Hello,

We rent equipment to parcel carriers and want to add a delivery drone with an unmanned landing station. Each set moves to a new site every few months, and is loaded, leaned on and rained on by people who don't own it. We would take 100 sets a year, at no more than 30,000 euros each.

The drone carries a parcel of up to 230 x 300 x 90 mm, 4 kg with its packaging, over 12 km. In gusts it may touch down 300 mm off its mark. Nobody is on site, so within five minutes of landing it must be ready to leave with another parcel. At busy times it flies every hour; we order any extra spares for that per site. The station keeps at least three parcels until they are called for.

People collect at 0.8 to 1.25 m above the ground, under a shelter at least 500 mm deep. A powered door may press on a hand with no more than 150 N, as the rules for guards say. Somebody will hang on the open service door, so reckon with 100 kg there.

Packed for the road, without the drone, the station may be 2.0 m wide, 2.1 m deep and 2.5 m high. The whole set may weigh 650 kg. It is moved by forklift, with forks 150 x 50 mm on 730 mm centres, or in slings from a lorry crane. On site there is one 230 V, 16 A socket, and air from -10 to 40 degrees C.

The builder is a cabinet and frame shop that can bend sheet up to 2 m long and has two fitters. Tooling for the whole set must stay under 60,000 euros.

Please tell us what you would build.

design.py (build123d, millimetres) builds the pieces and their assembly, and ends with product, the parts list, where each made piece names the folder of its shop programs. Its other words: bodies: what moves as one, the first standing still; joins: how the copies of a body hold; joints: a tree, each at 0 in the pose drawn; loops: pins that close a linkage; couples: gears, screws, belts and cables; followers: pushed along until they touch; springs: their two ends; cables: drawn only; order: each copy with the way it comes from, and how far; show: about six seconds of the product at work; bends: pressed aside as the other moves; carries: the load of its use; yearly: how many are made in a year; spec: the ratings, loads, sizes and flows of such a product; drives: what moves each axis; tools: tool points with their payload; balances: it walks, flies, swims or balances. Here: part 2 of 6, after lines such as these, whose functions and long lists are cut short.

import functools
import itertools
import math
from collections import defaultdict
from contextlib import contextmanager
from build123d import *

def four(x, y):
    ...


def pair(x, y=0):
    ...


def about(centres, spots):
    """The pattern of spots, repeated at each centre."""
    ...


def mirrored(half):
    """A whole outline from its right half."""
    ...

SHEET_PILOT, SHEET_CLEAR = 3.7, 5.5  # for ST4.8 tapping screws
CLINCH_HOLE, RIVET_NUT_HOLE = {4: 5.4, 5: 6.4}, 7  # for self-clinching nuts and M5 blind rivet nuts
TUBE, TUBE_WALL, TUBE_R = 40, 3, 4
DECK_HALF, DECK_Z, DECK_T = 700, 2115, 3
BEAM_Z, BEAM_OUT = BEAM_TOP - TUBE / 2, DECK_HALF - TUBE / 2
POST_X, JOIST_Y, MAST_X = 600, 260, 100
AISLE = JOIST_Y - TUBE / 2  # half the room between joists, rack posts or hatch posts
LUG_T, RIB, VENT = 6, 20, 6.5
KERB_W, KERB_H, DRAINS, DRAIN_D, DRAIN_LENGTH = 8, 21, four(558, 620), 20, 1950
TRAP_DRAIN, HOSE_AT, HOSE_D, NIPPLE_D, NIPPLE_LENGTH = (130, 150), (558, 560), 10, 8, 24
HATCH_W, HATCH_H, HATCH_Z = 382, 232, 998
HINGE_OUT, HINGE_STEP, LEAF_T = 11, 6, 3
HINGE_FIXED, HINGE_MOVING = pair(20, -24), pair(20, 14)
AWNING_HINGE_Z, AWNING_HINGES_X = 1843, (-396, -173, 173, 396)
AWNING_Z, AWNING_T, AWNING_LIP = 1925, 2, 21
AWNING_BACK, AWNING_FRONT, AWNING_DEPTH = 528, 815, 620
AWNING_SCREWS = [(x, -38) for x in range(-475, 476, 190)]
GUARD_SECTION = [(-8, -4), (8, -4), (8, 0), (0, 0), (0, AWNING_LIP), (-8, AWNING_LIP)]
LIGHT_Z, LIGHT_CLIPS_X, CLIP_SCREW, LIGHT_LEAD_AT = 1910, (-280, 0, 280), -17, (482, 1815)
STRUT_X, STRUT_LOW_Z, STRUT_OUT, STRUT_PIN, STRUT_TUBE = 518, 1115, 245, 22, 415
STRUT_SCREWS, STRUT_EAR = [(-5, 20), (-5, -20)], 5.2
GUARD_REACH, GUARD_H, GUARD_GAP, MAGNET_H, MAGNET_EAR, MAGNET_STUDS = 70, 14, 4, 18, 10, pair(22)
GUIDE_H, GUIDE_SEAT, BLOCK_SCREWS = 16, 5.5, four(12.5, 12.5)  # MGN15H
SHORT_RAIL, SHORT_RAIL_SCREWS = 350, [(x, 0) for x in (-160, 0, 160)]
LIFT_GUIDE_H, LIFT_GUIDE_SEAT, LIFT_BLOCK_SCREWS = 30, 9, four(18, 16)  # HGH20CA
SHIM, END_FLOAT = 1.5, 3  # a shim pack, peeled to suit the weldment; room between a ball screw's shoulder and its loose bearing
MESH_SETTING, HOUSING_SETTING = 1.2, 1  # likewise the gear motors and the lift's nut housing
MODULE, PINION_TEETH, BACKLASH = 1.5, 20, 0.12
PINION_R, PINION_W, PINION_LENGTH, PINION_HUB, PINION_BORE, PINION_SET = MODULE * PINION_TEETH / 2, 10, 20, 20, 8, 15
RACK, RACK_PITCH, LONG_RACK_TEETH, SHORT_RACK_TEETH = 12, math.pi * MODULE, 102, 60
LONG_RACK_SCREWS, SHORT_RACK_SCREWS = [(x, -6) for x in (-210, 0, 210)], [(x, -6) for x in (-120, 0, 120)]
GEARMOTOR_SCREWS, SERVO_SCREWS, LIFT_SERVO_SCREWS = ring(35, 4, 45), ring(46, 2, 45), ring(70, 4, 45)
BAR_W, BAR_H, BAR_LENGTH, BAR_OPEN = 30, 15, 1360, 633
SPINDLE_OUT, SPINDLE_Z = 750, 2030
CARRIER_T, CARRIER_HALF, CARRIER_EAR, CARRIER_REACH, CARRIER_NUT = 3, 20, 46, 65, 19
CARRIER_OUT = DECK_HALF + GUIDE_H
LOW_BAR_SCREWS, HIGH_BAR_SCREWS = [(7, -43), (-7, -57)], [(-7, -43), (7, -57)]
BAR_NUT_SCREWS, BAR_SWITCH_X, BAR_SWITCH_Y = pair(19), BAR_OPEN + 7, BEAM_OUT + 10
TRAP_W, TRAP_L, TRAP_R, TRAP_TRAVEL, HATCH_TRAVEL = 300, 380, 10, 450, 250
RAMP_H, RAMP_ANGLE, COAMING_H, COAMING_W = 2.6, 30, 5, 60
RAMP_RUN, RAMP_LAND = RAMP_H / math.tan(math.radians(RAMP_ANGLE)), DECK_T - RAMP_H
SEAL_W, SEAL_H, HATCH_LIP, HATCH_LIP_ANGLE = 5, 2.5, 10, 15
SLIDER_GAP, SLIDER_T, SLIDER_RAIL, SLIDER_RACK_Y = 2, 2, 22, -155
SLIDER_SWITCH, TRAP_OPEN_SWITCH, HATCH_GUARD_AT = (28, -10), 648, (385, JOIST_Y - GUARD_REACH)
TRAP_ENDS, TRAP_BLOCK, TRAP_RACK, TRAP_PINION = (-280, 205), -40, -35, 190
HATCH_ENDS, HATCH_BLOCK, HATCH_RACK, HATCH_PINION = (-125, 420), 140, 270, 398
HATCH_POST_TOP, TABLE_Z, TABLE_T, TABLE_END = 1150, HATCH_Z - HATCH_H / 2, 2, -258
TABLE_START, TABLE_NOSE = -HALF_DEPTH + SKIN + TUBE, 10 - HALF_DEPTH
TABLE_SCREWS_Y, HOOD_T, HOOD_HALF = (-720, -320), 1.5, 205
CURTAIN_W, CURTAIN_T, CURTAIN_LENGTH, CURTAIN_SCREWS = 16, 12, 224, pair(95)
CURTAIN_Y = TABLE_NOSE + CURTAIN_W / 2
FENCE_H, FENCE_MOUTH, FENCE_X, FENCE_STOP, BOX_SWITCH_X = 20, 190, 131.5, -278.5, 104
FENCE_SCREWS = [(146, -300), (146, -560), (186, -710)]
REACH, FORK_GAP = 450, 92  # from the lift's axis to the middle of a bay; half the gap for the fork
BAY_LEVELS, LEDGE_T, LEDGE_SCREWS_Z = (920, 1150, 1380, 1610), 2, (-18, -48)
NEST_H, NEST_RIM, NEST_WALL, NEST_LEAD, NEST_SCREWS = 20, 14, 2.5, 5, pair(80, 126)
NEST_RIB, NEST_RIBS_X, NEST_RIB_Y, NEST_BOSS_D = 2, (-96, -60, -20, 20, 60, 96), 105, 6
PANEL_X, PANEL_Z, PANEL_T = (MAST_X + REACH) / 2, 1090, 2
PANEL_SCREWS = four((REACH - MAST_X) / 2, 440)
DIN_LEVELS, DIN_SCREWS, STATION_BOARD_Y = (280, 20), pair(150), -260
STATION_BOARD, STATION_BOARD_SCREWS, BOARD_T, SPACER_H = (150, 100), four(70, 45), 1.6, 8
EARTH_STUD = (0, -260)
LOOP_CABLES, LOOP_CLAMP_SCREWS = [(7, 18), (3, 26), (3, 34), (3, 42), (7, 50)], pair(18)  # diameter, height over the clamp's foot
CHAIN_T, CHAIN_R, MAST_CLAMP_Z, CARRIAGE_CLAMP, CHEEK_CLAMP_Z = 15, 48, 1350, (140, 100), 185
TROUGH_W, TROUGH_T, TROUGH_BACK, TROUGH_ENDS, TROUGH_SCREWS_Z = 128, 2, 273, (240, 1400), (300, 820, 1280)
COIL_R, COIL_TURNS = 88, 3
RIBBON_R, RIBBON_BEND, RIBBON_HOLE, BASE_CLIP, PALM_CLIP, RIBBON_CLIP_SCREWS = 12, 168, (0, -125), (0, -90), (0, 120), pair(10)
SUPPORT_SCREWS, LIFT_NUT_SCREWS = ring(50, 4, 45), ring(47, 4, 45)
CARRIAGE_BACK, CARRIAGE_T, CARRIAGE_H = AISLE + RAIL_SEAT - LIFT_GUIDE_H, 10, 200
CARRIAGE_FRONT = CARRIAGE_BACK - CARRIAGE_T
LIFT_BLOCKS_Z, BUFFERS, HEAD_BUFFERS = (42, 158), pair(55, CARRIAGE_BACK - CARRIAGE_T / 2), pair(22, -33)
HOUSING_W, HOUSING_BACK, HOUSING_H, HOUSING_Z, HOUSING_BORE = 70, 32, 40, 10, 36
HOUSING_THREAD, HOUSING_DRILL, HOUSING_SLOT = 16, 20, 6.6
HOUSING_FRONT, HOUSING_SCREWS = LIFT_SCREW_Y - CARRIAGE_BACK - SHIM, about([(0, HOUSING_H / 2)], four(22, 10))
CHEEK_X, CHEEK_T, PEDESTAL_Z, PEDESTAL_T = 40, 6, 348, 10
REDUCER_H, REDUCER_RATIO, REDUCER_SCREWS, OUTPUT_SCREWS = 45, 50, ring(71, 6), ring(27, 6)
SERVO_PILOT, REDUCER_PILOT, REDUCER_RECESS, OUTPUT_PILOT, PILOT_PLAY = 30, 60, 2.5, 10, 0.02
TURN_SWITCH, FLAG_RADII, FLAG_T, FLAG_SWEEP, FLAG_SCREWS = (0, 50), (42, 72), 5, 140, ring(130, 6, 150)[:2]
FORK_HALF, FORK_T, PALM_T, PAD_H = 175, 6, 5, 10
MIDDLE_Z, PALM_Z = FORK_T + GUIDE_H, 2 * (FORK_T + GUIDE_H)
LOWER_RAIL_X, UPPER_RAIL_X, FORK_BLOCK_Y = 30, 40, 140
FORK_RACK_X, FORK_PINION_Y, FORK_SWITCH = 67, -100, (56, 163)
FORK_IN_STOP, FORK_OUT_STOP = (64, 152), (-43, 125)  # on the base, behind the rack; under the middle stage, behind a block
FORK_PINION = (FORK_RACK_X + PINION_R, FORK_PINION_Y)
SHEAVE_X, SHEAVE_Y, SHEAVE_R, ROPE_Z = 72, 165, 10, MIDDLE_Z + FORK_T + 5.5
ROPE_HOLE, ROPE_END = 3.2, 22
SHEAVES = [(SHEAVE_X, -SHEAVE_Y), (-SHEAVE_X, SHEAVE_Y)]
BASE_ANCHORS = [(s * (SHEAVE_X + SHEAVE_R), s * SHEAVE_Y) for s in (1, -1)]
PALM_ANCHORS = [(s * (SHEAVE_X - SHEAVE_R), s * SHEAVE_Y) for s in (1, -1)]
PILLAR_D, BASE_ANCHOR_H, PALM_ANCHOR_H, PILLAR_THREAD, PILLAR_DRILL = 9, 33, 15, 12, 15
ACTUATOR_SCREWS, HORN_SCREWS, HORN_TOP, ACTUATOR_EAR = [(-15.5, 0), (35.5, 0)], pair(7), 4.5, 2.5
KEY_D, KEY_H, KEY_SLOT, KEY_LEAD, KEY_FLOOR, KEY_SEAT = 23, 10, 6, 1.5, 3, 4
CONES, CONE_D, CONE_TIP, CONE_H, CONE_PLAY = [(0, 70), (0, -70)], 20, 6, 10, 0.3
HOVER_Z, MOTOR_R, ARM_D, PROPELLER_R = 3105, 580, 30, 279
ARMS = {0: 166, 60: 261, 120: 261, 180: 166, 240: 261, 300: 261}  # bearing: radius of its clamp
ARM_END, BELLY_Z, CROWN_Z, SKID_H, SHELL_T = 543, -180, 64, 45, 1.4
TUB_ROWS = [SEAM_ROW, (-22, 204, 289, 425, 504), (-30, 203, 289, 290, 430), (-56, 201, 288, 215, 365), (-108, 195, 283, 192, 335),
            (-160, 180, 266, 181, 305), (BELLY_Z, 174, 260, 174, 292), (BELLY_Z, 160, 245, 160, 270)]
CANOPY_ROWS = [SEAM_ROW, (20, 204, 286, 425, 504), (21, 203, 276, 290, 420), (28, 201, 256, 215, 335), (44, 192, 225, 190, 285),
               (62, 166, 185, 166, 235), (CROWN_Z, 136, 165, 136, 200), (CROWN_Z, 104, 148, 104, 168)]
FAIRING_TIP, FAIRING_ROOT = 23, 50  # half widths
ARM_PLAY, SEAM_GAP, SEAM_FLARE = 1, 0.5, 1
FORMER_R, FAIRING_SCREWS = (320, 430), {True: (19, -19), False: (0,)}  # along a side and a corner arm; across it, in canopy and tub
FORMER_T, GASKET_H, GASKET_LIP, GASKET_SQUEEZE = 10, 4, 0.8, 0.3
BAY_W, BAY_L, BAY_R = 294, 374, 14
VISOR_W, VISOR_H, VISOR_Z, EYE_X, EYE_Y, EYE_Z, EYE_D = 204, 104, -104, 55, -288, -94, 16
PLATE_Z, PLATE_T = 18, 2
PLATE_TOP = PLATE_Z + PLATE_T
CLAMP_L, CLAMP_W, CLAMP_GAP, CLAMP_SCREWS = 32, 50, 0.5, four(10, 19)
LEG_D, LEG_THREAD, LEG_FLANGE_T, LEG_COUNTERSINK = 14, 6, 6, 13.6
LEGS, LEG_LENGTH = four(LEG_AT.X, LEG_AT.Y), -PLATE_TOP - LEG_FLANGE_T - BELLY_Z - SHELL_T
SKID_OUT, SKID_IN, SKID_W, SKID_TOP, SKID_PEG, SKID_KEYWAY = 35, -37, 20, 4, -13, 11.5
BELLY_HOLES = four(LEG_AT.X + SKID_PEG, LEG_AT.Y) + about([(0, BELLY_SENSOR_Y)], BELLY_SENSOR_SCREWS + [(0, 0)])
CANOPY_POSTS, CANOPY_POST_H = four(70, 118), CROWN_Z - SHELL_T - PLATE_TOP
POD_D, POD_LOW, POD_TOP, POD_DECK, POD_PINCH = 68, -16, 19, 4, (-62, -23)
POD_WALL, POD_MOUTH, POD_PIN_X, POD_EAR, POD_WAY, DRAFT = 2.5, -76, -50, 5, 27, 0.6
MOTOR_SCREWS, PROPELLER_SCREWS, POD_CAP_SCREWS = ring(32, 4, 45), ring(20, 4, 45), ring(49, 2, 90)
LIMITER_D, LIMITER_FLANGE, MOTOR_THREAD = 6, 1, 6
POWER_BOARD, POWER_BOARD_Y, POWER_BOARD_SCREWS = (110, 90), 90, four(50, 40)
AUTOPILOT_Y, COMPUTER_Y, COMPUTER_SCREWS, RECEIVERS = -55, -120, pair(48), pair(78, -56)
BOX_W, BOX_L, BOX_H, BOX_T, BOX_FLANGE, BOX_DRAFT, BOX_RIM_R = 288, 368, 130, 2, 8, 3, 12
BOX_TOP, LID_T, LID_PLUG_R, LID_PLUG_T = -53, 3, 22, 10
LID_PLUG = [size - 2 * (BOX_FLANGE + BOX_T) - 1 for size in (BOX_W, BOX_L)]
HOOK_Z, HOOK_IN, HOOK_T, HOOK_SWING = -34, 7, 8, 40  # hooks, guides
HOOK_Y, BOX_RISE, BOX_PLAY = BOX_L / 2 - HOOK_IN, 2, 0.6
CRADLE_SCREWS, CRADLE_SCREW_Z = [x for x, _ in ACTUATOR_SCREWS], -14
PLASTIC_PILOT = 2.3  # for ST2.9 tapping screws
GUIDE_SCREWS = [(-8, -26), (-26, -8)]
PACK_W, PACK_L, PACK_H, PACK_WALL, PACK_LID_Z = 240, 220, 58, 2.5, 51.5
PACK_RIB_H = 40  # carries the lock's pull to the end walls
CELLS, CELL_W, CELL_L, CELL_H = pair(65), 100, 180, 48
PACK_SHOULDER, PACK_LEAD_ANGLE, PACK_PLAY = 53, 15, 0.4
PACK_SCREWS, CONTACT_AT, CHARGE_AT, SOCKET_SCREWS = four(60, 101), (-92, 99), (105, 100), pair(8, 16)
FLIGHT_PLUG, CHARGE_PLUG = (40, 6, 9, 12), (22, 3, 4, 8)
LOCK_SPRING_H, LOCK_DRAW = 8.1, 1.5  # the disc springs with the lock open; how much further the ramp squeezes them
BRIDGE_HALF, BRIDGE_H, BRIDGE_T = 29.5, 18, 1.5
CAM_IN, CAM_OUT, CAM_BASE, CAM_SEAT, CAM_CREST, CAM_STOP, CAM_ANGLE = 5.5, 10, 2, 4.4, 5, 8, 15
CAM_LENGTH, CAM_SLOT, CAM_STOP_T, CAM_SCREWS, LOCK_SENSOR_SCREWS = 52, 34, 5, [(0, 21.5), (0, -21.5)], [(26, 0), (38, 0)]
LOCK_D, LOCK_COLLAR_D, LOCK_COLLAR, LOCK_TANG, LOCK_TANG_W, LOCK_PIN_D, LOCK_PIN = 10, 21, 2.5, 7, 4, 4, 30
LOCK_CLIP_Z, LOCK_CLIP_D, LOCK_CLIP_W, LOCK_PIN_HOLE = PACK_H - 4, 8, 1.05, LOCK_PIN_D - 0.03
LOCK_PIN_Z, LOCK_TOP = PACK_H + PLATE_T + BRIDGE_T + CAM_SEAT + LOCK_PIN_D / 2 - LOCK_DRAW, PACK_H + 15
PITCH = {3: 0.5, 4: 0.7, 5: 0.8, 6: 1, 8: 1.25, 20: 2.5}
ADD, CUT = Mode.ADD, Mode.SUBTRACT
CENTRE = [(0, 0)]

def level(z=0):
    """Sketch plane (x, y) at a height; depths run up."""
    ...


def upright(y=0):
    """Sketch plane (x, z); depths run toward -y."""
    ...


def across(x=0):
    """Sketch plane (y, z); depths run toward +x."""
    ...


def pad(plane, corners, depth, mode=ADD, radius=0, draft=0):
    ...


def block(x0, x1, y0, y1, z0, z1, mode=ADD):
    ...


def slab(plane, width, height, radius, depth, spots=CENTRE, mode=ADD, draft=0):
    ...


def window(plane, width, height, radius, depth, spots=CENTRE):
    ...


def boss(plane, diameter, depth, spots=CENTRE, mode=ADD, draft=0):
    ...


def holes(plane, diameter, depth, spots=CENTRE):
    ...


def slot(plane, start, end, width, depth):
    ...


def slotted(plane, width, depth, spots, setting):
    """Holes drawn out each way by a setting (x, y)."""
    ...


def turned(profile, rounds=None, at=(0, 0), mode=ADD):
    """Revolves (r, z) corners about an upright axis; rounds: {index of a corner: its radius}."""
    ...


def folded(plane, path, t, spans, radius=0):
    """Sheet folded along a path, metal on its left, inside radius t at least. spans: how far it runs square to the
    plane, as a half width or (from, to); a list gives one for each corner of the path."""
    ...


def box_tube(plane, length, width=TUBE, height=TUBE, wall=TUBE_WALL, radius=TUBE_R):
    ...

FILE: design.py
def coaming_blank():
    with BuildPart() as part:
        slab(level(), TRAP_W + 2 * COAMING_W, TRAP_L + 2 * COAMING_W, 2 * TRAP_R, COAMING_H)
        window(level(), TRAP_W + 2 * RAMP_RUN, TRAP_L + 2 * RAMP_RUN, TRAP_R + RAMP_RUN, COAMING_H)
    return part.part


def make_deck_coaming():
    """Keeps the deck's water out of the shaft. The bars push the feet up its ramps, and the aircraft stands on it."""
    rise = COAMING_H - RAMP_LAND
    with BuildPart() as part:
        for out, radius, mode, draft in ((COAMING_W, 2 * TRAP_R, ADD, 90 - RAMP_ANGLE), (RAMP_RUN, TRAP_R + RAMP_RUN, CUT, RAMP_ANGLE - 90)):
            slab(level(), TRAP_W + 2 * out, TRAP_L + 2 * out, radius, RAMP_LAND, mode=mode)
            slab(level(RAMP_LAND), TRAP_W + 2 * out, TRAP_L + 2 * out, radius, rise, mode=mode, draft=draft)
    return part.part


def make_deck_kerb():
    """Keeps rain on the deck until it reaches the drains."""
    with BuildPart() as part:
        block(KERB_W - DECK_HALF, DECK_HALF, DECK_HALF - KERB_W, DECK_HALF, 0, KERB_H)
    return part.part


def sliding_panel(ends, block_x, rack_x, studs):
    """A shallow channel that runs along x between two guides."""
    half = AISLE - GUIDE_H - SHIM
    folded(across(), mirrored([(half, -TUBE), (half, -SLIDER_GAP)]), SLIDER_T, ends)
    holes(upright(half), 3.4, 2 * half, about([(block_x, -SLIDER_RAIL)], BLOCK_SCREWS))
    holes(level(-SLIDER_GAP), 4, -SLIDER_T, [(rack_x + x, SLIDER_RACK_Y - y) for x, y in studs])


def make_trapdoor():
    with BuildPart() as part:
        sliding_panel(TRAP_ENDS, TRAP_BLOCK, TRAP_RACK, LONG_RACK_SCREWS)
        holes(level(-SLIDER_GAP), NIPPLE_D + 0.2, -SLIDER_T, [TRAP_DRAIN])
    return part.part


def make_hatch():
    """Its upper edge is bent inward, to run in under the seal."""
    top, foot = HATCH_ENDS
    lip = Vector(top, -SLIDER_GAP) + Vector(-HATCH_LIP, 0).rotate(Axis.Z, HATCH_LIP_ANGLE)
    with BuildPart() as part:
        sliding_panel((top + 25, foot), HATCH_BLOCK, HATCH_RACK, SHORT_RACK_SCREWS)
        folded(upright(), [(top + 25, -SLIDER_GAP), (top, -SLIDER_GAP), (lip.X, lip.Y)], SLIDER_T, HOOD_HALF)
        holes(level(-SLIDER_GAP), 4, -SLIDER_T, about([HATCH_GUARD_AT], MAGNET_STUDS))
    return part.part


def make_block_shim():
    with BuildPart() as part:
        slab(level(), 40, 33, 2, SHIM)
        holes(level(), 3.4, SHIM, BLOCK_SCREWS)
    return part.part


TABLE_SCREWS = [spot for y in TABLE_SCREWS_Y for spot in pair(JOIST_Y, y)]


def make_hatch_table():
    with BuildPart() as part:
        pad(level(), mirrored([(HOOD_HALF + 3, TABLE_NOSE), (HOOD_HALF + 3, TABLE_START + 8), (JOIST_Y + 18, TABLE_START + 8),
                               (JOIST_Y + 18, TABLE_END), (FORK_GAP, TABLE_END), (FORK_GAP, -REACH - FORK_HALF - 15)]),
            -TABLE_T, radius=4)
        holes(level(), 5.5, -TABLE_T, TABLE_SCREWS + mirrored(FENCE_SCREWS))
    return part.part


def make_table_guide():
    """Funnels a box that is pushed in at the hatch to the middle, and stops it over the fork's cones."""
    mouth, throat, back, toe = TABLE_NOSE + 35, -REACH - 150, FENCE_X + 28, FORK_GAP + 2
    with BuildPart() as part:
        pad(level(-FENCE_H / 2), [(FENCE_MOUTH, mouth), (FENCE_MOUTH + 10, mouth), (FENCE_MOUTH + 10, mouth + 55), (back, throat + 10),
                                  (back, TABLE_END), (toe, TABLE_END), (toe, FENCE_STOP), (FENCE_X, FENCE_STOP), (FENCE_X, throat)],
            FENCE_H, radius=3)
        holes(level(-FENCE_H / 2), SHEET_PILOT, FENCE_H, FENCE_SCREWS)
        holes(upright(TABLE_END), 8, TABLE_END - FENCE_STOP, [(BOX_SWITCH_X, 0)])
    return part.part


def make_hatch_hood():
    """Keeps a hand at the hatch away from the racks and wiring, and carries the light curtain."""
    top, front = (-HOOD_HALF, HATCH_H + 4), -TABLE_START - 8
    with BuildPart() as part:
        folded(upright(), mirrored([(-JOIST_Y - 18, 0), (-HOOD_HALF, 0), top]), HOOD_T, (-TABLE_END, front))
        folded(upright(), mirrored([(-HOOD_HALF, 4 * HOOD_T), top]), HOOD_T, (front, -TABLE_NOSE))
        holes(level(), 6.5, HOOD_T, TABLE_SCREWS)
        for diameter, spots in ((3.4, CURTAIN_SCREWS), (9, CENTRE)):
            holes(across(-AISLE), diameter, 2 * AISLE, [(CURTAIN_Y, HATCH_H / 2 + x) for x, _ in spots])
    return part.part


LEDGE_CONTACT = (-CHARGE_AT[1], CHARGE_AT[0])
NEST_HOLES = NEST_SCREWS + about([LEDGE_CONTACT], [(-y, x) for x, y in SOCKET_SCREWS])


def make_bay_ledge():
    with BuildPart() as part:
        folded(across(), [(AISLE, -60), (AISLE, 0), (FORK_GAP, 0)], LEDGE_T, [60, 180, 180])
        holes(upright(AISLE), 5.5, LEDGE_T, [(0, z) for z in LEDGE_SCREWS_Z])
        window(level(), 11, 17, 1, -LEDGE_T, [LEDGE_CONTACT])
        holes(level(), 3.4, -LEDGE_T, NEST_HOLES)
    return part.part


def make_pack_nest():
    """Its ribs lead one end of a pack down onto the ledge, and have it in place before the charging pins enter."""
    width, length, straight = PACK_L + 2 * PACK_PLAY - 1, PACK_W + 2 * PACK_PLAY - 1, NEST_H / 2
    inside = NEST_RIM - NEST_WALL
    with BuildPart() as part:
        slab(level(), width + 2 * NEST_RIM, length + 2 * NEST_RIM, NEST_RIM, NEST_H, draft=DRAFT)
        slab(level(NEST_WALL), width + 2 * inside, length + 2 * inside, inside, NEST_H, mode=CUT, draft=-DRAFT)
        slab(level(), NEST_RIB, length + NEST_RIM + inside, 0.5, NEST_H, [(x, 0) for x in NEST_RIBS_X], draft=DRAFT)
        slab(level(), width + NEST_RIM + inside, NEST_RIB, 0.5, NEST_H, [(0, NEST_RIB_Y)], draft=DRAFT)
        boss(level(), NEST_BOSS_D, straight, NEST_HOLES, draft=DRAFT)
        slab(level(straight), width, length, 4, -straight, mode=CUT, draft=DRAFT)
        slab(level(straight), width, length, 4, straight, mode=CUT, draft=-math.degrees(math.atan2(NEST_LEAD, straight)))
        slab(level(), 2 * width, 2 * length, 1, NEST_H, [(0, FORK_GAP + 1 - length)], CUT, -DRAFT)
        boss(level(), PLASTIC_PILOT, straight, NEST_HOLES, CUT, -DRAFT)
    return part.part


def make_chain_trough():
    """Guides the lift's energy chain beside the mast."""
    near = MAST_X + TUBE / 2
    far, (low, high) = near + TROUGH_W, TROUGH_ENDS
    with BuildPart() as part:
        folded(level(), [(far, CARRIAGE_BACK + 4), (far, TROUGH_BACK), (near, TROUGH_BACK), (near, AISLE + 4)], TROUGH_T, (low, high))
        holes(across(near), 4.5, TROUGH_T, [(JOIST_Y, z) for z in TROUGH_SCREWS_Z])
        holes(upright(TROUGH_BACK), CLINCH_HOLE[4], TROUGH_T, [(CARRIAGE_CLAMP[0] + 2 * CHAIN_R, MAST_CLAMP_Z + x) for x, _ in LOOP_CLAMP_SCREWS])
    return part.part


def make_gear_panel():
    with BuildPart() as part:
        slab(level(), REACH - MAST_X + 30, 920, 5, PANEL_T)
        holes(level(), 5.5, PANEL_T, [*PANEL_SCREWS, EARTH_STUD])
        holes(level(), SHEET_PILOT, PANEL_T, about([(0, y) for y in DIN_LEVELS], DIN_SCREWS))
        holes(level(), 3.2, PANEL_T, about([(0, STATION_BOARD_Y)], STATION_BOARD_SCREWS))
    return part.part


def make_interface_board():
    with BuildPart() as part:
        Box(*STATION_BOARD, BOARD_T, align=(Align.CENTER, Align.CENTER, Align.MIN))
        holes(level(), 3.2, BOARD_T, STATION_BOARD_SCREWS)
    return part.part


# ---------------------------------------------------------------- awning


def make_awning_rail():
    """Sets the panel off from the hinges, so that it folds down clear of the struts."""
    hinge, top = AWNING_HINGE_Z - AWNING_Z, AWNING_T + LEAF_T
    back = upright(LEAF_T - HINGE_STEP)
    with BuildPart() as part:
        folded(across(), [(LEAF_T - HINGE_STEP, hinge + 3), (LEAF_T - HINGE_STEP, top), (-58, top)], LEAF_T, AWNING_BACK - 10)
        window(back, 126, 70, 6, LEAF_T, [(0, hinge)])
        holes(back, CLINCH_HOLE[5], LEAF_T, about([(x, hinge) for x in AWNING_HINGES_X], HINGE_MOVING))
        holes(back, CLINCH_HOLE[4], LEAF_T, [(x, LIGHT_Z + CLIP_SCREW - AWNING_Z) for x in LIGHT_CLIPS_X])
        holes(level(top), CLINCH_HOLE[5], -LEAF_T, AWNING_SCREWS)
    return part.part


def make_awning_panel():
    corners = [Vector(p) for p in mirrored([(-AWNING_BACK, -5), (-AWNING_FRONT, -AWNING_DEPTH)])]
    with BuildPart() as part:
        with BuildSketch():
            Polygon(*corners, align=None)
            offset(amount=-3 * AWNING_T)
        extrude(amount=AWNING_T)
        for a, b in zip(corners, corners[1:]):
            edge = Plane(a, Vector(0, 0, 1).cross(b - a), b - a)
            folded(edge, [(0, AWNING_LIP), (0, 0), (4 * AWNING_T, 0)], AWNING_T, (28, (b - a).length - 28))
        holes(level(), 5.5, AWNING_T, AWNING_SCREWS + mirrored(about([(STRUT_X, -STRUT_OUT)], STRUT_SCREWS)))
    return part.part


def make_awning_rib():
    with BuildPart() as part:
        box_tube(upright(STRUT_OUT - 65), AWNING_DEPTH - 80, RIB, RIB, 3)
        holes(level(), RIVET_NUT_HOLE, -RIB, [(0, y) for _, y in STRUT_SCREWS])
    return part.part


def make_edge_guard():
    with BuildPart() as part:
        pad(across(-AWNING_FRONT), GUARD_SECTION, 2 * AWNING_FRONT)
    return part.part


def make_strut_bracket():
    with BuildPart() as part:
        folded(upright(), [(-14, 0), (STRUT_EAR + 3, 0), (STRUT_EAR + 3, STRUT_PIN + 9)], 3, [28, 28, 10])
        holes(level(), 5.5, 3, STRUT_SCREWS)
        holes(across(), 6.1, 10, [(0, STRUT_PIN)])
    return part.part


# ---------------------------------------------------------------- centring bars, gears and handler


def make_bar_carrier():
    """Joins a guide block, a ball nut and the end of a bar; one pair of bars hangs under its top ear, the other lies on it."""
    half, t = CARRIER_HALF, CARRIER_T
    out, low = SPINDLE_OUT - CARRIER_OUT, SPINDLE_Z - BEAM_Z
    with BuildPart() as part:
        pad(upright(), [(-half, low - 28), (12, low - 28), (12, low + 32), (half, low + 40), (half, 20), (BAR_W / 2, 30),
                        (-BAR_W / 2, 30), (-half, 20)], -t)
        folded(across(), [(t, 30), (t, CARRIER_EAR + t), (-CARRIER_REACH, CARRIER_EAR + t)], t, BAR_W / 2)
        folded(level(low), [(12, 0), (CARRIER_NUT, 0), (CARRIER_NUT, out + 14)], t, 28)
        slot(across(CARRIER_NUT), (out, low), (out + 30, low), 29.4, -t)
        holes(across(CARRIER_NUT), 6, -t, [(out, low + x) for x, _ in BAR_NUT_SCREWS])
        holes(upright(), 3.4, -t, BLOCK_SCREWS)
        holes(level(CARRIER_EAR), 4.5, t, LOW_BAR_SCREWS)
        holes(level(CARRIER_EAR), CLINCH_HOLE[4], t, HIGH_BAR_SCREWS)
    return part.part


def centring_bar(pattern, diameter):
    pad(level(-BAR_H / 2), four(BAR_W / 2, BAR_LENGTH / 2), BAR_H)
    holes(level(BAR_H / 2), diameter, -BAR_H, [(s * x, s * (CARRIER_OUT + y)) for s in (1, -1) for x, y in pattern])


def make_low_bar():
    with BuildPart() as part:
        centring_bar(LOW_BAR_SCREWS, 4)
    return part.part


def make_high_bar():
    with BuildPart() as part:
        centring_bar(HIGH_BAR_SCREWS, 4.5)
    return part.part


def make_pinion():
    angle = math.radians(20)
    base, root, tip = PINION_R * math.cos(angle), PINION_R - 1.25 * MODULE, PINION_R + MODULE

    def flank(radius, side):
        roll = math.acos(min(base / radius, 1))
        half = (RACK_PITCH / 2 - BACKLASH) / (2 * PINION_R) + math.tan(angle) - angle - math.tan(roll) + roll
        return radius * math.cos(half), side * radius * math.sin(half)

    with BuildSketch() as tooth:
        with BuildLine():
            for side in (1, -1):
                ThreePointArc(flank(base, side), flank(PINION_R, side), flank(tip, side))
            ThreePointArc(flank(tip, 1), (tip, 0), flank(tip, -1))
            Polyline(flank(base, 1), flank(root - 1, 1), flank(root - 1, -1), flank(base, -1))
        make_face()
    with BuildPart() as part:
        with BuildSketch():
            Circle(root)
            with PolarLocations(0, PINION_TEETH):
                add(tooth.sketch)
        extrude(amount=PINION_W)
        boss(level(), PINION_HUB, PINION_LENGTH)
        holes(level(), PINION_BORE, PINION_LENGTH)
        holes(across(), 4, PINION_HUB, [(0, PINION_SET)])
    return part.part


def rack(teeth, screws):
    """Along x, with its pitch line on y = 0 and its teeth toward +y."""
    half, slope = teeth * RACK_PITCH / 2, math.tan(math.radians(20))
    gap = [(-RACK_PITCH / 4 - MODULE * slope, MODULE), (-RACK_PITCH / 4 + 1.25 * MODULE * slope, -1.25 * MODULE)]
    gaps = about([((k + 0.5) * RACK_PITCH - half, 0) for k in range(teeth)], mirrored(gap))
    pad(level(), [(-half, MODULE - RACK), (-half, MODULE), *gaps, (half, MODULE), (half, MODULE - RACK)], RACK)
    holes(level(), 4.5, RACK, screws)


def make_long_rack():
    with BuildPart() as part:
        rack(LONG_RACK_TEETH, LONG_RACK_SCREWS)
    return part.part


def make_short_rack():
    with BuildPart() as part:
        rack(SHORT_RACK_TEETH, SHORT_RACK_SCREWS)
    return part.part


CARRIAGE_SCREWS = about([spot for z in LIFT_BLOCKS_Z for spot in pair(MAST_X, z)], [(y, x) for x, y in LIFT_BLOCK_SCREWS])


def carriage_blank(thickness):
    x, z = CARRIAGE_CLAMP
    with BuildPart() as part:
        slab(level(CARRIAGE_T), 2 * MAST_X + 56, CARRIAGE_H, 6, -thickness, [(0, CARRIAGE_H / 2)])
        slab(level(CARRIAGE_T), 40, 60, 6, -thickness, [(x - 10, z)])
        holes(level(CARRIAGE_T), 5.5, -thickness, CARRIAGE_SCREWS)
        holes(level(CARRIAGE_T), 4, -thickness, [(x, z + u) for u, _ in LOOP_CLAMP_SCREWS])
        window(level(CARRIAGE_T), 44, 100, 15, -thickness, [(0, 122)])
    return part.part


def make_carriage_plate():
    """Its back, on which the guide blocks lie, is faced after welding."""
    with BuildPart() as part:
        add(carriage_blank(CARRIAGE_T))
        slotted(level(), HOUSING_SLOT, CARRIAGE_T, about([(0, HOUSING_Z)], HOUSING_SCREWS), (HOUSING_SETTING, 0))
    return part.part


def make_carriage_cheek():
    """Reaches out from the mast, and up, so that the fork can rise through the deck."""
    with BuildPart() as part:
        pad(across(), [(CARRIAGE_FRONT, 10), (CARRIAGE_FRONT, CARRIAGE_H - 10), (85, CARRIAGE_H - 10), (45, 230),
                       (45, PEDESTAL_Z), (-45, PEDESTAL_Z), (-45, 140), (150, 10)], CHEEK_T)
        pad(across(), [(165, 45), (165, 155), (0, 155)], CHEEK_T, CUT, 12)
        window(across(), 40, 90, 15, CHEEK_T, [(0, 255)])
        holes(across(), 4, CHEEK_T, about([(0, CHEEK_CLAMP_Z)], LOOP_CLAMP_SCREWS))
    return part.part


def seat_blank(thickness, bore):
    with BuildPart() as part:
        slab(level(), 110, 124, 16, thickness)
        holes(level(), bore, thickness)
    return part.part

def make_turntable_seat():
    """Faced and bored in one set-up after welding: H7 for the 40 mm servo flange below and the size 17 strain wave unit above."""
    with BuildPart() as part:
        add(seat_blank(PEDESTAL_T, SERVO_PILOT))
        holes(level(PEDESTAL_T), REDUCER_PILOT, -REDUCER_RECESS)
        holes(level(), 4, PEDESTAL_T, SERVO_SCREWS + REDUCER_SCREWS)
        holes(level(), 8, PEDESTAL_T, [TURN_SWITCH])
    return part.part


def make_turntable_flag():
    """Covers the home switch on one side of zero and leaves it free on the other."""
    inner, outer = FLAG_RADII
    with BuildPart() as part:
        with BuildSketch(across()):
            Polygon((inner, -FLAG_T), (outer, -FLAG_T), (outer, 0), (inner, 0), align=None)
        revolve(axis=Axis.Z, revolution_arc=FLAG_SWEEP)
        holes(level(), 4, -FLAG_T, FLAG_SCREWS)
    return part.part


def make_nut_housing():
    with BuildPart() as part:
        block(-HOUSING_W / 2, HOUSING_W / 2, -HOUSING_FRONT, HOUSING_BACK, 0, HOUSING_H)
        holes(level(), HOUSING_BORE, HOUSING_H)  # DIN 69051 flanged nut, size 20
        chamfer(part.edges().filter_by(GeomType.CIRCLE).sort_by(Axis.Z)[0], 0.5)
        for diameter, depth in ((6, HOUSING_THREAD), (5, HOUSING_DRILL)):
            holes(level(), diameter, depth, LIFT_NUT_SCREWS)
            holes(upright(-HOUSING_FRONT), diameter, -depth, HOUSING_SCREWS)
    return part.part


def make_housing_shim():
    with BuildPart() as part:
        slab(level(), HOUSING_W, HOUSING_H, 2, -SHIM, [(0, HOUSING_H / 2)])
        holes(level(), 6.6, -SHIM, HOUSING_SCREWS)
    return part.part


def make_fork_base():
    with BuildPart() as part:
        pad(level(), [(-95, -FORK_HALF), (108, -FORK_HALF), (108, FORK_HALF), (-95, FORK_HALF)], FORK_T, radius=8)
        window(level(), 110, 50, 12, FORK_T, [(0, 85)])
        holes(level(), 5.5, FORK_T, OUTPUT_SCREWS)
        holes(level(), OUTPUT_PILOT, FORK_T)
        holes(level(), 22.4, FORK_T, [FORK_PINION, RIBBON_HOLE])
        holes(level(), 4.5, FORK_T, about([FORK_PINION], GEARMOTOR_SCREWS) + BASE_ANCHORS + FLAG_SCREWS)
        holes(level(), 4, FORK_T, [(COIL_R, u) for u, _ in LOOP_CLAMP_SCREWS])
        holes(level(), 3, FORK_T, about([BASE_CLIP], RIBBON_CLIP_SCREWS))
        holes(level(), 3.4, FORK_T, about(pair(LOWER_RAIL_X, -FORK_BLOCK_Y), BLOCK_SCREWS))
        holes(level(), 8, FORK_T, [FORK_SWITCH])
        holes(level(), 4, FORK_T, [FORK_IN_STOP])
    return part.part


def make_fork_middle():
    with BuildPart() as part:
        slab(level(), 2 * FORK_RACK_X + 2, 2 * FORK_HALF, 4, FORK_T)
        slab(level(), 30, 2 * (FORK_HALF - SHEAVE_Y), 4, FORK_T, [(x - math.copysign(7, x), y) for x, y in SHEAVES])
        slot(level(), (0, 40), (0, -2 * FORK_HALF), 28, FORK_T)  # the key's servo runs out through it
        for rail_x in (LOWER_RAIL_X, UPPER_RAIL_X):
            holes(level(), 3, FORK_T, [spot for y, _ in SHORT_RAIL_SCREWS for spot in pair(rail_x, y)])
        holes(level(), 4, FORK_T, [(FORK_RACK_X + y, x) for x, y in SHORT_RACK_SCREWS])
        holes(level(), 5, FORK_T, SHEAVES)
        holes(level(), 4, FORK_T, [FORK_OUT_STOP])
    return part.part


def make_fork_palm():
    with BuildPart() as part:
        slab(level(), 150, 2 * FORK_HALF, 8, PALM_T)
        window(level(), 70, 60, 12, PALM_T, [(0, -122)])
        holes(level(), KEY_D + 1, PALM_T)
        holes(level(), 3, PALM_T, [(0, x) for x, _ in ACTUATOR_SCREWS] + about([PALM_CLIP], RIBBON_CLIP_SCREWS))
        holes(level(), 3.4, PALM_T, about(pair(UPPER_RAIL_X, FORK_BLOCK_Y), BLOCK_SCREWS))
        holes(level(), 4.5, PALM_T, PALM_ANCHORS + CONES)
    return part.part


def cone(z, grow=0.0, at=(0, 0), mode=ADD):
    """The taper by which the fork centres a box or a pack, standing on a height; grown, the dimple that takes it."""
    wider = grow * math.hypot(CONE_H, (CONE_D - CONE_TIP) / 2) / CONE_H
    tip = CONE_TIP / 2 + wider - grow * (CONE_D - CONE_TIP) / (2 * CONE_H)
    turned([(0, z), (CONE_D / 2 + wider, z), (tip, z + CONE_H + grow), (0, z + CONE_H + grow)], at=at, mode=mode)


def make_fork_cone():
    with BuildPart() as part:
        boss(level(), CONE_D, PAD_H)
        cone(PAD_H)
        holes(level(), 4, PILLAR_THREAD)
        holes(level(), 4 - PITCH[4], PILLAR_DRILL)
    return part.part


def pillar(length, ends=2, diameter=PILLAR_D, thread=4):
    """A round spacer, tapped three diameters deep from below or from both ends; a short one is tapped through."""
    boss(level(), diameter, length)
    for z, way in [(0, 1), (length, -1)][:ends]:
        holes(level(z), thread, way * (PILLAR_THREAD * thread / 4 if length > PILLAR_DRILL else length))
        holes(level(z), thread - PITCH[thread], way * PILLAR_DRILL * thread / 4)


def make_base_anchor():
    with BuildPart() as part:
        pillar(BASE_ANCHOR_H, 1)
        holes(upright(PILLAR_D), ROPE_HOLE, 2 * PILLAR_D, [(0, ROPE_Z - FORK_T)])
    return part.part


def make_palm_anchor():
    with BuildPart() as part:
        pillar(PALM_ANCHOR_H, 1)
        holes(upright(PILLAR_D), ROPE_HOLE, 2 * PILLAR_D, [(0, PALM_Z - ROPE_Z)])
    return part.part


def make_battery_key():
    half = KEY_SLOT / 2
    with BuildPart() as part:
        boss(level(), KEY_D, KEY_H)
        pad(upright(KEY_D), mirrored([(half, KEY_FLOOR), (half, KEY_H - KEY_LEAD), (half + KEY_LEAD, KEY_H)]), 2 * KEY_D, CUT)
        holes(level(), 3.4, KEY_H, HORN_SCREWS)
        holes(level(KEY_SEAT), 6, KEY_H, HORN_SCREWS)
    return part.part


# ---------------------------------------------------------------- aircraft


def hull_ring(z, half_width, half_length, side, corner):
    """The corners that one row of the hull is drawn toward."""
    tip, root = (width + (0 if z else SEAM_FLARE) for width in (FAIRING_TIP, FAIRING_ROOT))
    tips = [tuple(Vector(corner, s * tip).rotate(Axis.Z, 60))[:2] for s in (-1, 1)]
    flank, nose = half_width * math.sqrt(3) - 2 * root, (half_length - 2 * root) / math.sqrt(3)
    quarter = [(side, tip), (half_width, root), (half_width, flank), *tips, (nose, half_length)]
    return [Vector(x, y, z) for x, y in mirrored([*[(x, -y) for x, y in quarter[::-1]], *quarter])]


def inward(rings, row, k):
    """The shift of a corner that moves the facets round it 1 mm in; the seam stays in its plane."""
    corners, here, up = rings[row], rings[row][k], math.copysign(1, rings[-1][0].Z)
    if row == len(rings) - 1:
        return Vector(0, 0, -up)
    rises = [here - rings[row - 1][k], rings[row + 1][k] - here] if row else [Vector(0, 0, up)]
    runs = [here - corners[k - 1], corners[(k + 1) % len(corners)] - here]
    normals = [rise.cross(run).normalized() * up for rise in rises for run in runs]
    mean = sum(normals, Vector()) / len(normals)
    return mean / mean.dot(mean)


@functools.cache
def hull(upper, inset=0.0):
    """The solid body of the canopy or the tub, less an inset all over."""
    outer = [hull_ring(*row) for row in (CANOPY_ROWS if upper else TUB_ROWS)]
    rings = [[corner + inward(outer, row, k) * inset for k, corner in enumerate(corners)] for row, corners in enumerate(outer)]
    rings.insert(4, [a + (b - a) / 3 for a, b in zip(rings[3], rings[4])])  # here the fairings run into the body
    nets = [[[(r[k - 2] + r[k - 1]) / 2, r[k - 1], (r[k - 1] + r[k]) / 2] for r in rings] for k in range(len(rings[0]))]
    ends = [Face(Wire([Edge.make_bezier(*net[k]) for net in nets])) for k in (0, -1)]
    patches = [Face.make_bezier_surface(tier) for net in nets for tier in (net[:5], net[4:])]
    return Solid(Shell(patches + ends)).fix()


@functools.cache
def fairing_seats(bearing, upper):
    """Where the screws that hold a fairing to the former on its arm bear on the shell."""
    spots = [Vector(FORMER_R[bool(bearing % 180)], y).rotate(Axis.Z, bearing) for y in FAIRING_SCREWS[upper]]
    hits = [max(hull(upper).find_intersection_points(Axis(spot, (0, 0, 1))), key=lambda hit: abs(hit[0].Z)) for spot in spots]
    return [Plane(point, z_dir=normal) for point, normal in hits]


def shell(upper):
    add(hull(upper))
    add(hull(upper, SHELL_T), mode=CUT)
    holes(level(-SEAM_GAP / 2), 2 * MOTOR_R, SEAM_GAP)
    for bearing in list(ARMS)[:3]:
        arm = Plane((0, 0, 0), (0, 0, -1 if upper else 1), Vector(1, 0).rotate(Axis.Z, bearing))
        holes(arm.offset(-MOTOR_R), ARM_D + ARM_PLAY, 2 * MOTOR_R)
    with Locations(*[screw for bearing in ARMS for screw in fairing_seats(bearing, upper)]):
        Cylinder(3.2 / 2, 4 * SHELL_T, mode=CUT)


def make_canopy():
    with BuildPart() as part:
        shell(True)
        holes(level(CROWN_Z), 4.5, -2 * SHELL_T, CANOPY_POSTS)
    return part.part


def make_tub():
    with BuildPart() as part:
        shell(False)
        window(level(BELLY_Z), BAY_W, BAY_L, BAY_R, 2 * SHELL_T)
        holes(level(BELLY_Z), 4.5, 2 * SHELL_T, BELLY_HOLES)
        holes(level(BELLY_Z), 6.6, 2 * SHELL_T, LEGS)
        holes(upright(), EYE_D, MOTOR_R, pair(EYE_X, EYE_Z))
    return part.part


def make_visor():
    with BuildPart() as part:
        add(hull(False, -1.9))
        slab(upright(-BAY_L / 2), VISOR_W, VISOR_H, 36, 200, [(0, VISOR_Z)], Mode.INTERSECT)
        add(hull(False, -0.08), mode=CUT)
        holes(upright(), EYE_D, MOTOR_R, pair(EYE_X, EYE_Z))
    return part.part


def former(bearing):
    """A bulkhead on an arm: it shuts the fairing against rain, and both shells are screwed to it."""
    arm = Plane((0, 0, 0), (0, 0, 1), Vector(1, 0).rotate(Axis.Z, bearing)).offset(FORMER_R[bool(bearing % 180)] - FORMER_T / 2)
    halves = []
    for upper in (True, False):
        with BuildPart() as half:
            add(hull(upper, SHELL_T + 0.03))
            boss(arm, 4 * ARM_D, FORMER_T, mode=Mode.INTERSECT)
        halves.append(half.part)
    with BuildPart() as part:
        add(halves)
        holes(arm, ARM_D + 0.2, FORMER_T)
        for screw in fairing_seats(bearing, True) + fairing_seats(bearing, False):
            holes(screw, PLASTIC_PILOT, -11)
    return part.part


def make_side_former():
    return former(0)


def make_right_former():
    return former(60)


def make_left_former():
    return former(120)


def seam_gasket(first, second):
    """An H-section that grips the edges of both shells, from the former on one arm to that on the next."""
    def band(outside, inside, low, high, mode):
        faces = [hull(True, inset).faces().sort_by(Axis.Z)[0] for inset in (outside, inside)]
        extrude(Pos(0, 0, low) * Face(faces[0].outer_wire(), [faces[1].outer_wire()]), high - low, dir=(0, 0, 1), mode=mode)

    ends = [[tuple(Vector(FORMER_R[bool(bearing % 180)] - FORMER_T / 2, y).rotate(Axis.Z, bearing))[:2] for y in span]
            for bearing, span in ((first, (0, 100)), (second, (-100, 0)))]
    band(-GASKET_LIP, SHELL_T + 2 * GASKET_LIP, -GASKET_H / 2, GASKET_H / 2, ADD)
    pad(level(-GASKET_H), [(0, 0), *ends[0], *ends[1]], 2 * GASKET_H, Mode.INTERSECT)
    for low, high in ((SEAM_GAP / 2, GASKET_H), (-GASKET_H, -SEAM_GAP / 2)):
        band(GASKET_SQUEEZE, SHELL_T, low, high, CUT)


def make_flank_gasket():
    with BuildPart() as part:
        seam_gasket(0, 60)
    return part.part


def make_nose_gasket():
    with BuildPart() as part:
        seam_gasket(60, 120)
    return part.part


CLAMP_BOLTS = [tuple(Vector(radius + x, y).rotate(Axis.Z, bearing))[:2] for bearing, radius in ARMS.items() for x, y in CLAMP_SCREWS]
CRADLE_HOLES = [(s * (CRADLE_SCREW_Z - HORN_TOP - HOOK_T / 2), s * (HOOK_Y + x)) for s in (1, -1) for x in CRADLE_SCREWS]
GUIDE_HOLES = [spot for x, y in GUIDE_SCREWS for spot in four(BOX_W / 2 + x, BOX_L / 2 + y)]


def centre_plate():
    quarter = [(186, 34), (160, 70), (160, 170), (170, 226), (118, 257), (70, 235)]
    pad(level(), mirrored([*[(x, -y) for x, y in quarter[::-1]], *quarter]), PLATE_T, radius=8)
    holes(level(), 4.5, PLATE_T, CLAMP_BOLTS)


def make_lower_plate():
    with BuildPart() as part:
        centre_plate()
        window(level(), PACK_W + 2 * PACK_PLAY, PACK_L + 2 * PACK_PLAY, 4, PLATE_T)
        window(level(), 60, 70, 12, PLATE_T, four(68, 170))
        holes(level(), 3.2, PLATE_T, CRADLE_HOLES + GUIDE_HOLES)
    return part.part


def lock_cuts(depth):
    window(level(), 2 * CAM_IN, CAM_SLOT, 3, depth)  # the lock's cross pin passes when it lies along y
    holes(level(), 3.2, depth, CAM_SCREWS + LOCK_SENSOR_SCREWS)


def make_upper_plate():
    with BuildPart() as part:
        centre_plate()
        window(level(), 170, 50, 12, PLATE_T, [(0, 188), (0, -188)])
        window(level(), 60, 50, 12, PLATE_T, pair(112, 50) + pair(112, -90))
        lock_cuts(PLATE_T)
        window(level(), FLIGHT_PLUG[0] - 5, 13, 1, PLATE_T, [CONTACT_AT])
        holes(level(), 4.5, PLATE_T, CANOPY_POSTS)
        holes(level(), 3.2, PLATE_T, about([CONTACT_AT], SOCKET_SCREWS) + about([(0, COMPUTER_Y)], COMPUTER_SCREWS))
        holes(level(), 3.2, PLATE_T, about([(0, POWER_BOARD_Y)], POWER_BOARD_SCREWS))
    return part.part


def make_lock_bridge():
    """Carries the pull of the pack's lock to the clamps of the side arms."""
    end = ARMS[0] + CLAMP_L / 2
    with BuildPart() as part:
        folded(across(), mirrored([(-BRIDGE_HALF, BRIDGE_H), (-BRIDGE_HALF, 0)]), BRIDGE_T, [end - 12, end, end, end - 12])
        holes(level(), 4.5, BRIDGE_T, about(pair(ARMS[0]), CLAMP_SCREWS))
        lock_cuts(BRIDGE_T)
    return part.part


def cam_profile():
    """The top of a cam of the lock's ramp as (y, z), from the stop over the seat and the crest down to the base."""
    run = 1 / math.tan(math.radians(CAM_ANGLE))
    seat_end = LOCK_PIN_D / 2 * math.tan(math.radians(CAM_ANGLE / 2))
    crest = seat_end + (CAM_CREST - CAM_SEAT) * run
    return [(-LOCK_PIN_D / 2, CAM_SEAT), (seat_end, CAM_SEAT), (crest, CAM_CREST), (crest + (CAM_CREST - CAM_BASE) * run, CAM_BASE)]


def make_lock_ramp():
    """A quarter turn takes the cross pin up two cams, which draw the pack home, and over their crests into seats at the stops."""
    stop = -LOCK_PIN_D / 2
    with BuildPart() as part:
        block(-CAM_OUT, CAM_OUT, -CAM_LENGTH / 2, CAM_LENGTH / 2, 0, CAM_BASE)
        for turn in (0, 180):
            pad(Plane(Rot(0, 0, turn) * Location(across(CAM_IN))),
                [(stop - CAM_STOP_T, CAM_BASE), (stop - CAM_STOP_T, CAM_STOP), (stop, CAM_STOP), *cam_profile()], CAM_OUT - CAM_IN)
        roots = [(s * (CAM_IN + CAM_OUT) / 2, s * y, z) for s in (1, -1) for y, z in ((stop, CAM_SEAT), (stop - CAM_STOP_T, CAM_BASE))]
        fillet([part.edges().sort_by_distance(root)[0] for root in roots], 1.5)
        window(level(), 2 * CAM_IN, CAM_SLOT, 3, CAM_BASE)
        holes(level(), 3.2, CAM_BASE, CAM_SCREWS)
    return part.part


def make_arm_clamp():
    with BuildPart() as part:
        block(-CLAMP_L / 2, CLAMP_L / 2, -CLAMP_W / 2, CLAMP_W / 2, CLAMP_GAP, PLATE_Z)
        holes(across(-CLAMP_L / 2), ARM_D, CLAMP_L)  # 30 mm tube
        holes(level(), 4.5, PLATE_Z, CLAMP_SCREWS)
    return part.part


def make_leg():
    with BuildPart() as part:
        pillar(LEG_LENGTH, 2, LEG_D, LEG_THREAD)
    return part.part


def leg_flange_blank():
    with BuildPart() as part:
        slab(level(), CLAMP_L, CLAMP_W, 4, -LEG_FLANGE_T)
        holes(level(), 4.5, -LEG_FLANGE_T, CLAMP_SCREWS)
    return part.part


def make_leg_flange():
    head, hole = LEG_COUNTERSINK / 2, 6.6 / 2
    with BuildPart() as part:
        add(leg_flange_blank())
        turned([(0, 0), (head, 0), (hole, hole - head), (hole, -LEG_FLANGE_T), (0, -LEG_FLANGE_T)], mode=CUT)  # ISO 10642 M6
    return part.part


def make_canopy_post():
    with BuildPart() as part:
        pillar(CANOPY_POST_H)
    return part.part


def skid_loop(inset, top):
    """The outline of a skid, moved in by an inset; its upper edge by `top`."""
    outer, inner, sole = SKID_OUT - inset, SKID_IN + inset, inset - SKID_H
    return [(outer, -top), (SKID_IN + 14 + 1.15 * inset - 0.58 * top, -top), (inner, -24 - inset / 4), (inner, sole), (outer, sole)]


def skid_moulding():
    edge = -SKID_W / 2
    with BuildPart() as part:
        pad(upright(), skid_loop(0, 0), SKID_W / 2, radius=7, draft=DRAFT)
        pad(upright(-SKID_W / 2), skid_loop(SKID_TOP, SKID_TOP - 0.1), 1.5 - SKID_W / 2, CUT, 3, DRAFT)
        pad(upright(), skid_loop(9, SKID_TOP), 2, CUT, 3)
        pad(across(-60), [(edge, -SKID_H), (edge + RAMP_RUN, -SKID_H), (edge, RAMP_H - SKID_H)], 100, CUT)
        mirror(about=Plane.XZ)
        boss(level(-1), 4.2, 3.5, [(SKID_PEG, 0)])
    return part.part


def make_skid():
    with BuildPart() as part:
        add(skid_moulding())
        holes(level(), 6.6, -SKID_TOP)
        holes(level(-SKID_H), SKID_KEYWAY, 9)  # for the screw and its key
    return part.part


def pod_moulding():
    socket, ceiling = ARM_END - MOTOR_R, POD_TOP - POD_DECK
    with BuildPart() as part:
        for height in (POD_TOP, POD_LOW):
            boss(level(), POD_D, height, draft=DRAFT)
        boss(across(POD_MOUTH), ARM_D + 7, 49)
        boss(level(), 8, POD_TOP, [(POD_PIN_X, 0)], draft=DRAFT)
        block(-POD_D / 2 - 1, 0, -20, 20, -30, POD_LOW, CUT)
        slab(level(POD_LOW), 20, 2 * POD_EAR, 2, -12, [(POD_PINCH[0], 0)], draft=DRAFT)
        boss(level(POD_LOW), POD_D - 2 * POD_WALL, ceiling - POD_LOW, mode=CUT, draft=DRAFT)
        fillet(part.edges(Select.LAST).sort_by(Axis.Z)[-1], 1)
        boss(level(ceiling), 6.4, POD_LOW - ceiling, POD_CAP_SCREWS, draft=DRAFT)
        boss(across(POD_MOUTH), ARM_D - 0.2, socket - POD_MOUTH, mode=CUT, draft=DRAFT)
        holes(across(socket), POD_WAY, 12)
        slab(level(-29), 36, 2.2, 1, 16, [(POD_MOUTH + 16, 0)], CUT, DRAFT)
        holes(level(POD_TOP), LIMITER_D, -POD_DECK, MOTOR_SCREWS)
        boss(level(ceiling), 21, POD_DECK, mode=CUT, draft=DRAFT)
        boss(level(POD_TOP), 3.6, POD_LOW + 13 - POD_TOP, POD_CAP_SCREWS, CUT, DRAFT)
        holes(level(POD_LOW), PLASTIC_PILOT, 11, POD_CAP_SCREWS)
    return part.part


def make_motor_pod():
    with BuildPart() as part:
        add(pod_moulding())
        holes(across(ARM_END - MOTOR_R), ARM_D, -50)  # 30 mm tube
        holes(upright(POD_EAR), 4.5, 2 * POD_EAR, [POD_PINCH])
        holes(level(), PLASTIC_PILOT, POD_TOP, [(POD_PIN_X, 0)])
    return part.part


def make_pod_cap():
    """Closes the pod and cools the speed controller."""
    with BuildPart() as part:
        boss(level(), POD_D, -PLATE_T)
        holes(level(), 3.2, -PLATE_T, [*POD_CAP_SCREWS, (0, 17)])
    return part.part


def make_servo_cradle():
    top = -PLATE_TOP - HOOK_Z
    with BuildPart() as part:
        block(-21, 41, -10, top, -19, -ACTUATOR_EAR)
        block(-10.3, 30.3, -10, 10.3, -19, 0, CUT)
        holes(level(), PLASTIC_PILOT, -19, ACTUATOR_SCREWS)
        holes(upright(top), PLASTIC_PILOT, 10, [(x, CRADLE_SCREW_Z) for x in CRADLE_SCREWS])
    return part.part


def make_cargo_hook():
    """Its pivot stands inboard of its toe, so the load pulls it shut; it opens once the fork has lifted the box."""
    toe, shank = BOX_TOP - BOX_T - HOOK_Z, HOOK_IN + 1
    with BuildPart() as part:
        boss(level(), 24, HOOK_T)
        pad(level(), [(0, -11), (shank, -11), (shank, toe), (1, toe), (1, toe - 3), (shank + 1, toe - 9), (shank + 8, toe - 6),
                      (shank + 8, -4), (8, 8)], HOOK_T)
        holes(level(), 3.4, HOOK_T, HORN_SCREWS)
    return part.part


def make_box_guide():
    """Leads a corner of the box in, and stops its lid."""
    stop = BOX_TOP + LID_T + PLATE_TOP + BOX_RISE
    lead_in = [(BOX_PLAY, 0), (4, 0), (4, stop - 14), (9, stop - 30), (6, stop - 30), (BOX_PLAY, stop - 14)]
    with BuildPart() as part:
        pad(level(), [(4, 4), (-34, 4), (-34, -14), (-14, -34), (4, -34)], -3)
        pad(upright(4), lead_in, 38)
        pad(across(-34), lead_in, 38)
        boss(level(), 10, stop, GUIDE_SCREWS)
        holes(level(), PLASTIC_PILOT, -11, GUIDE_SCREWS)
    return part.part


def box_body(inset):
    """The drafted body of the cargo box under its rim, less an inset."""
    with BuildPart() as part:
        with BuildSketch():
            RectangleRounded(BOX_W - 2 * (BOX_FLANGE + inset), BOX_L - 2 * (BOX_FLANGE + inset), 24 - inset)
        extrude(amount=inset - BOX_H, taper=BOX_DRAFT)
        fillet(part.edges().group_by(Axis.Z)[0], 10 - inset)
        for spot in CONES:
            cone(-BOX_H, CONE_PLAY + inset, spot, CUT)
    return part.part


def make_cargo_box():
    with BuildPart() as part:
        add(box_body(0))
        slab(level(), BOX_W, BOX_L, BOX_RIM_R, -BOX_T)
        add(box_body(BOX_T), mode=CUT)
    return part.part


def make_box_lid():
    with BuildPart() as part:
        slab(level(), BOX_W, BOX_L, BOX_RIM_R, LID_T)
    return part.part


def make_lid_plug():
    """Locates the lid in the box and insulates it."""
    with BuildPart() as part:
        slab(level(), *LID_PLUG, LID_PLUG_R, -LID_PLUG_T)
    return part.part


def make_pack_case():
    floor, posts = level(PACK_WALL), PACK_LID_Z - PACK_WALL
    with BuildPart() as part:
        slab(level(PACK_SHOULDER), PACK_W, PACK_L, 5, -PACK_SHOULDER, draft=DRAFT)
        slab(level(PACK_SHOULDER), PACK_W, PACK_L, 5, PACK_H - PACK_SHOULDER, draft=PACK_LEAD_ANGLE)
        slab(level(PACK_H), PACK_W - 2 * PACK_WALL, PACK_L - 2 * PACK_WALL, 2.5, PACK_WALL - PACK_H, mode=CUT, draft=DRAFT)
        pad(upright(PACK_L / 2 - 2), mirrored([(0.95, 1), (0.6, PACK_RIB_H)]), PACK_L - 4)
        boss(floor, 17, LOCK_CLIP_Z - PACK_WALL, draft=DRAFT)
        boss(floor, 26, LOCK_COLLAR + LOCK_SPRING_H, draft=DRAFT)
        for spot in CONES:
            cone(0, CONE_PLAY + PACK_WALL, spot)
            cone(0, CONE_PLAY, spot, CUT)
        boss(floor, 8, posts, PACK_SCREWS, draft=DRAFT)
        slab(floor, 2.2, 8, 0.8, posts, four(PACK_SCREWS[0][0], PACK_L / 2 - 5), draft=DRAFT)
        boss(level(), 4.4, PACK_LID_Z - 13, PACK_SCREWS, CUT, DRAFT)
        holes(level(PACK_LID_Z), PLASTIC_PILOT, -11, PACK_SCREWS)
        boss(level(), LOCK_D + 1.4, LOCK_CLIP_Z, mode=CUT, draft=DRAFT)
        boss(level(), LOCK_COLLAR_D + 0.5, LOCK_COLLAR + LOCK_SPRING_H, mode=CUT, draft=DRAFT)
        window(level(), CHARGE_PLUG[0] - 5.6, 10.4, 1, PACK_WALL, [CHARGE_AT])
    return part.part


def make_pack_lid():
    with BuildPart() as part:
        slab(level(), PACK_W - 2 * PACK_WALL - 0.6, PACK_L - 2 * PACK_WALL - 0.6, 2.5, PLATE_T)
        holes(level(), 16.6, PLATE_T)
        holes(level(), 3.2, PLATE_T, PACK_SCREWS)
        window(level(), FLIGHT_PLUG[0] - 5.6, 10.4, 1, PLATE_T, [CONTACT_AT])
    return part.part


def make_cell_pad():
    """Keeps the cells' pouches off the lid."""
    with BuildPart() as part:
        slab(level(), CELL_W + 2, CELL_L + 4, 2, PACK_LID_Z - PACK_WALL - CELL_H)
    return part.part


def make_pack_lock():
    """Quarter-turn lock: the pack stands on the disc springs on its collar, its cross pin on the airframe's ramp;
    the station's key turns its tang."""
    r, collar, groove = LOCK_D / 2, LOCK_COLLAR_D / 2, LOCK_CLIP_D / 2
    with BuildPart() as part:
        turned([(0, -LOCK_TANG), (collar, -LOCK_TANG), (collar, LOCK_COLLAR), (r, LOCK_COLLAR), (r, LOCK_CLIP_Z),
                (groove, LOCK_CLIP_Z), (groove, LOCK_CLIP_Z + LOCK_CLIP_W), (r, LOCK_CLIP_Z + LOCK_CLIP_W), (r, LOCK_TOP - 2),
                (r - 2, LOCK_TOP), (0, LOCK_TOP)])
        for s in (1, -1):
            block(s * LOCK_TANG_W / 2, s * LOCK_COLLAR_D, -LOCK_COLLAR_D, LOCK_COLLAR_D, -LOCK_TANG, 0, CUT)
        holes(across(-LOCK_D), LOCK_PIN_HOLE, 2 * LOCK_D, [(0, LOCK_PIN_Z)])
    return part.part


def make_power_board():
    with BuildPart() as part:
        Box(*POWER_BOARD, BOARD_T, align=(Align.CENTER, Align.CENTER, Align.MIN))
        holes(level(), 3.2, BOARD_T, POWER_BOARD_SCREWS)
    return part.part


# ---------------------------------------------------------------- standard parts
# Screws in tapped holes, and set screws, go in with thread lock; those that touch polycarbonate have a nylon patch instead.

HEADS = {"ISO4762": {3: (5.5, 3, 2.5), 4: (7, 4, 3), 5: (8.5, 5, 4), 6: (10, 6, 5)},  # across, high, key
         "ISO7380": {3: (5.7, 1.65, 2), 4: (7.6, 2.2, 2.5), 5: (9.5, 2.75, 3), 6: (10.5, 3.3, 4)},
         "ISO10642": {6: (13.44, 3.72, 4)},
         "TAPPING": {2.9: (5.5, 2.4, 2), 4.8: (9.1, 4, 3)}}
NUTS = {"ISO4032 M3": (3, 5.5, 2.4), "ISO4032 M5": (5, 8, 4.7), "ISO4032 M20": (20, 30, 18), "ISO4035 M8": (8, 13, 4),
        "ISO4035 M20x1.5": (20, 30, 10), "ISO10511 M3": (3, 5.5, 4), "ISO10511 M4": (4, 7, 5), "ISO10511 M5": (5, 8, 6.2),
        "ISO10511 M6": (6, 10, 7)}
STANDARDS = {"Cap screw": "ISO4762", "Button screw": "ISO7380", "Tapping screw": "TAPPING", "Set screw": "ISO4026",
             "Countersunk screw": "ISO10642", "Nut": "ISO4032", "Lock nut": "ISO10511", "Thin nut": "ISO4035"}
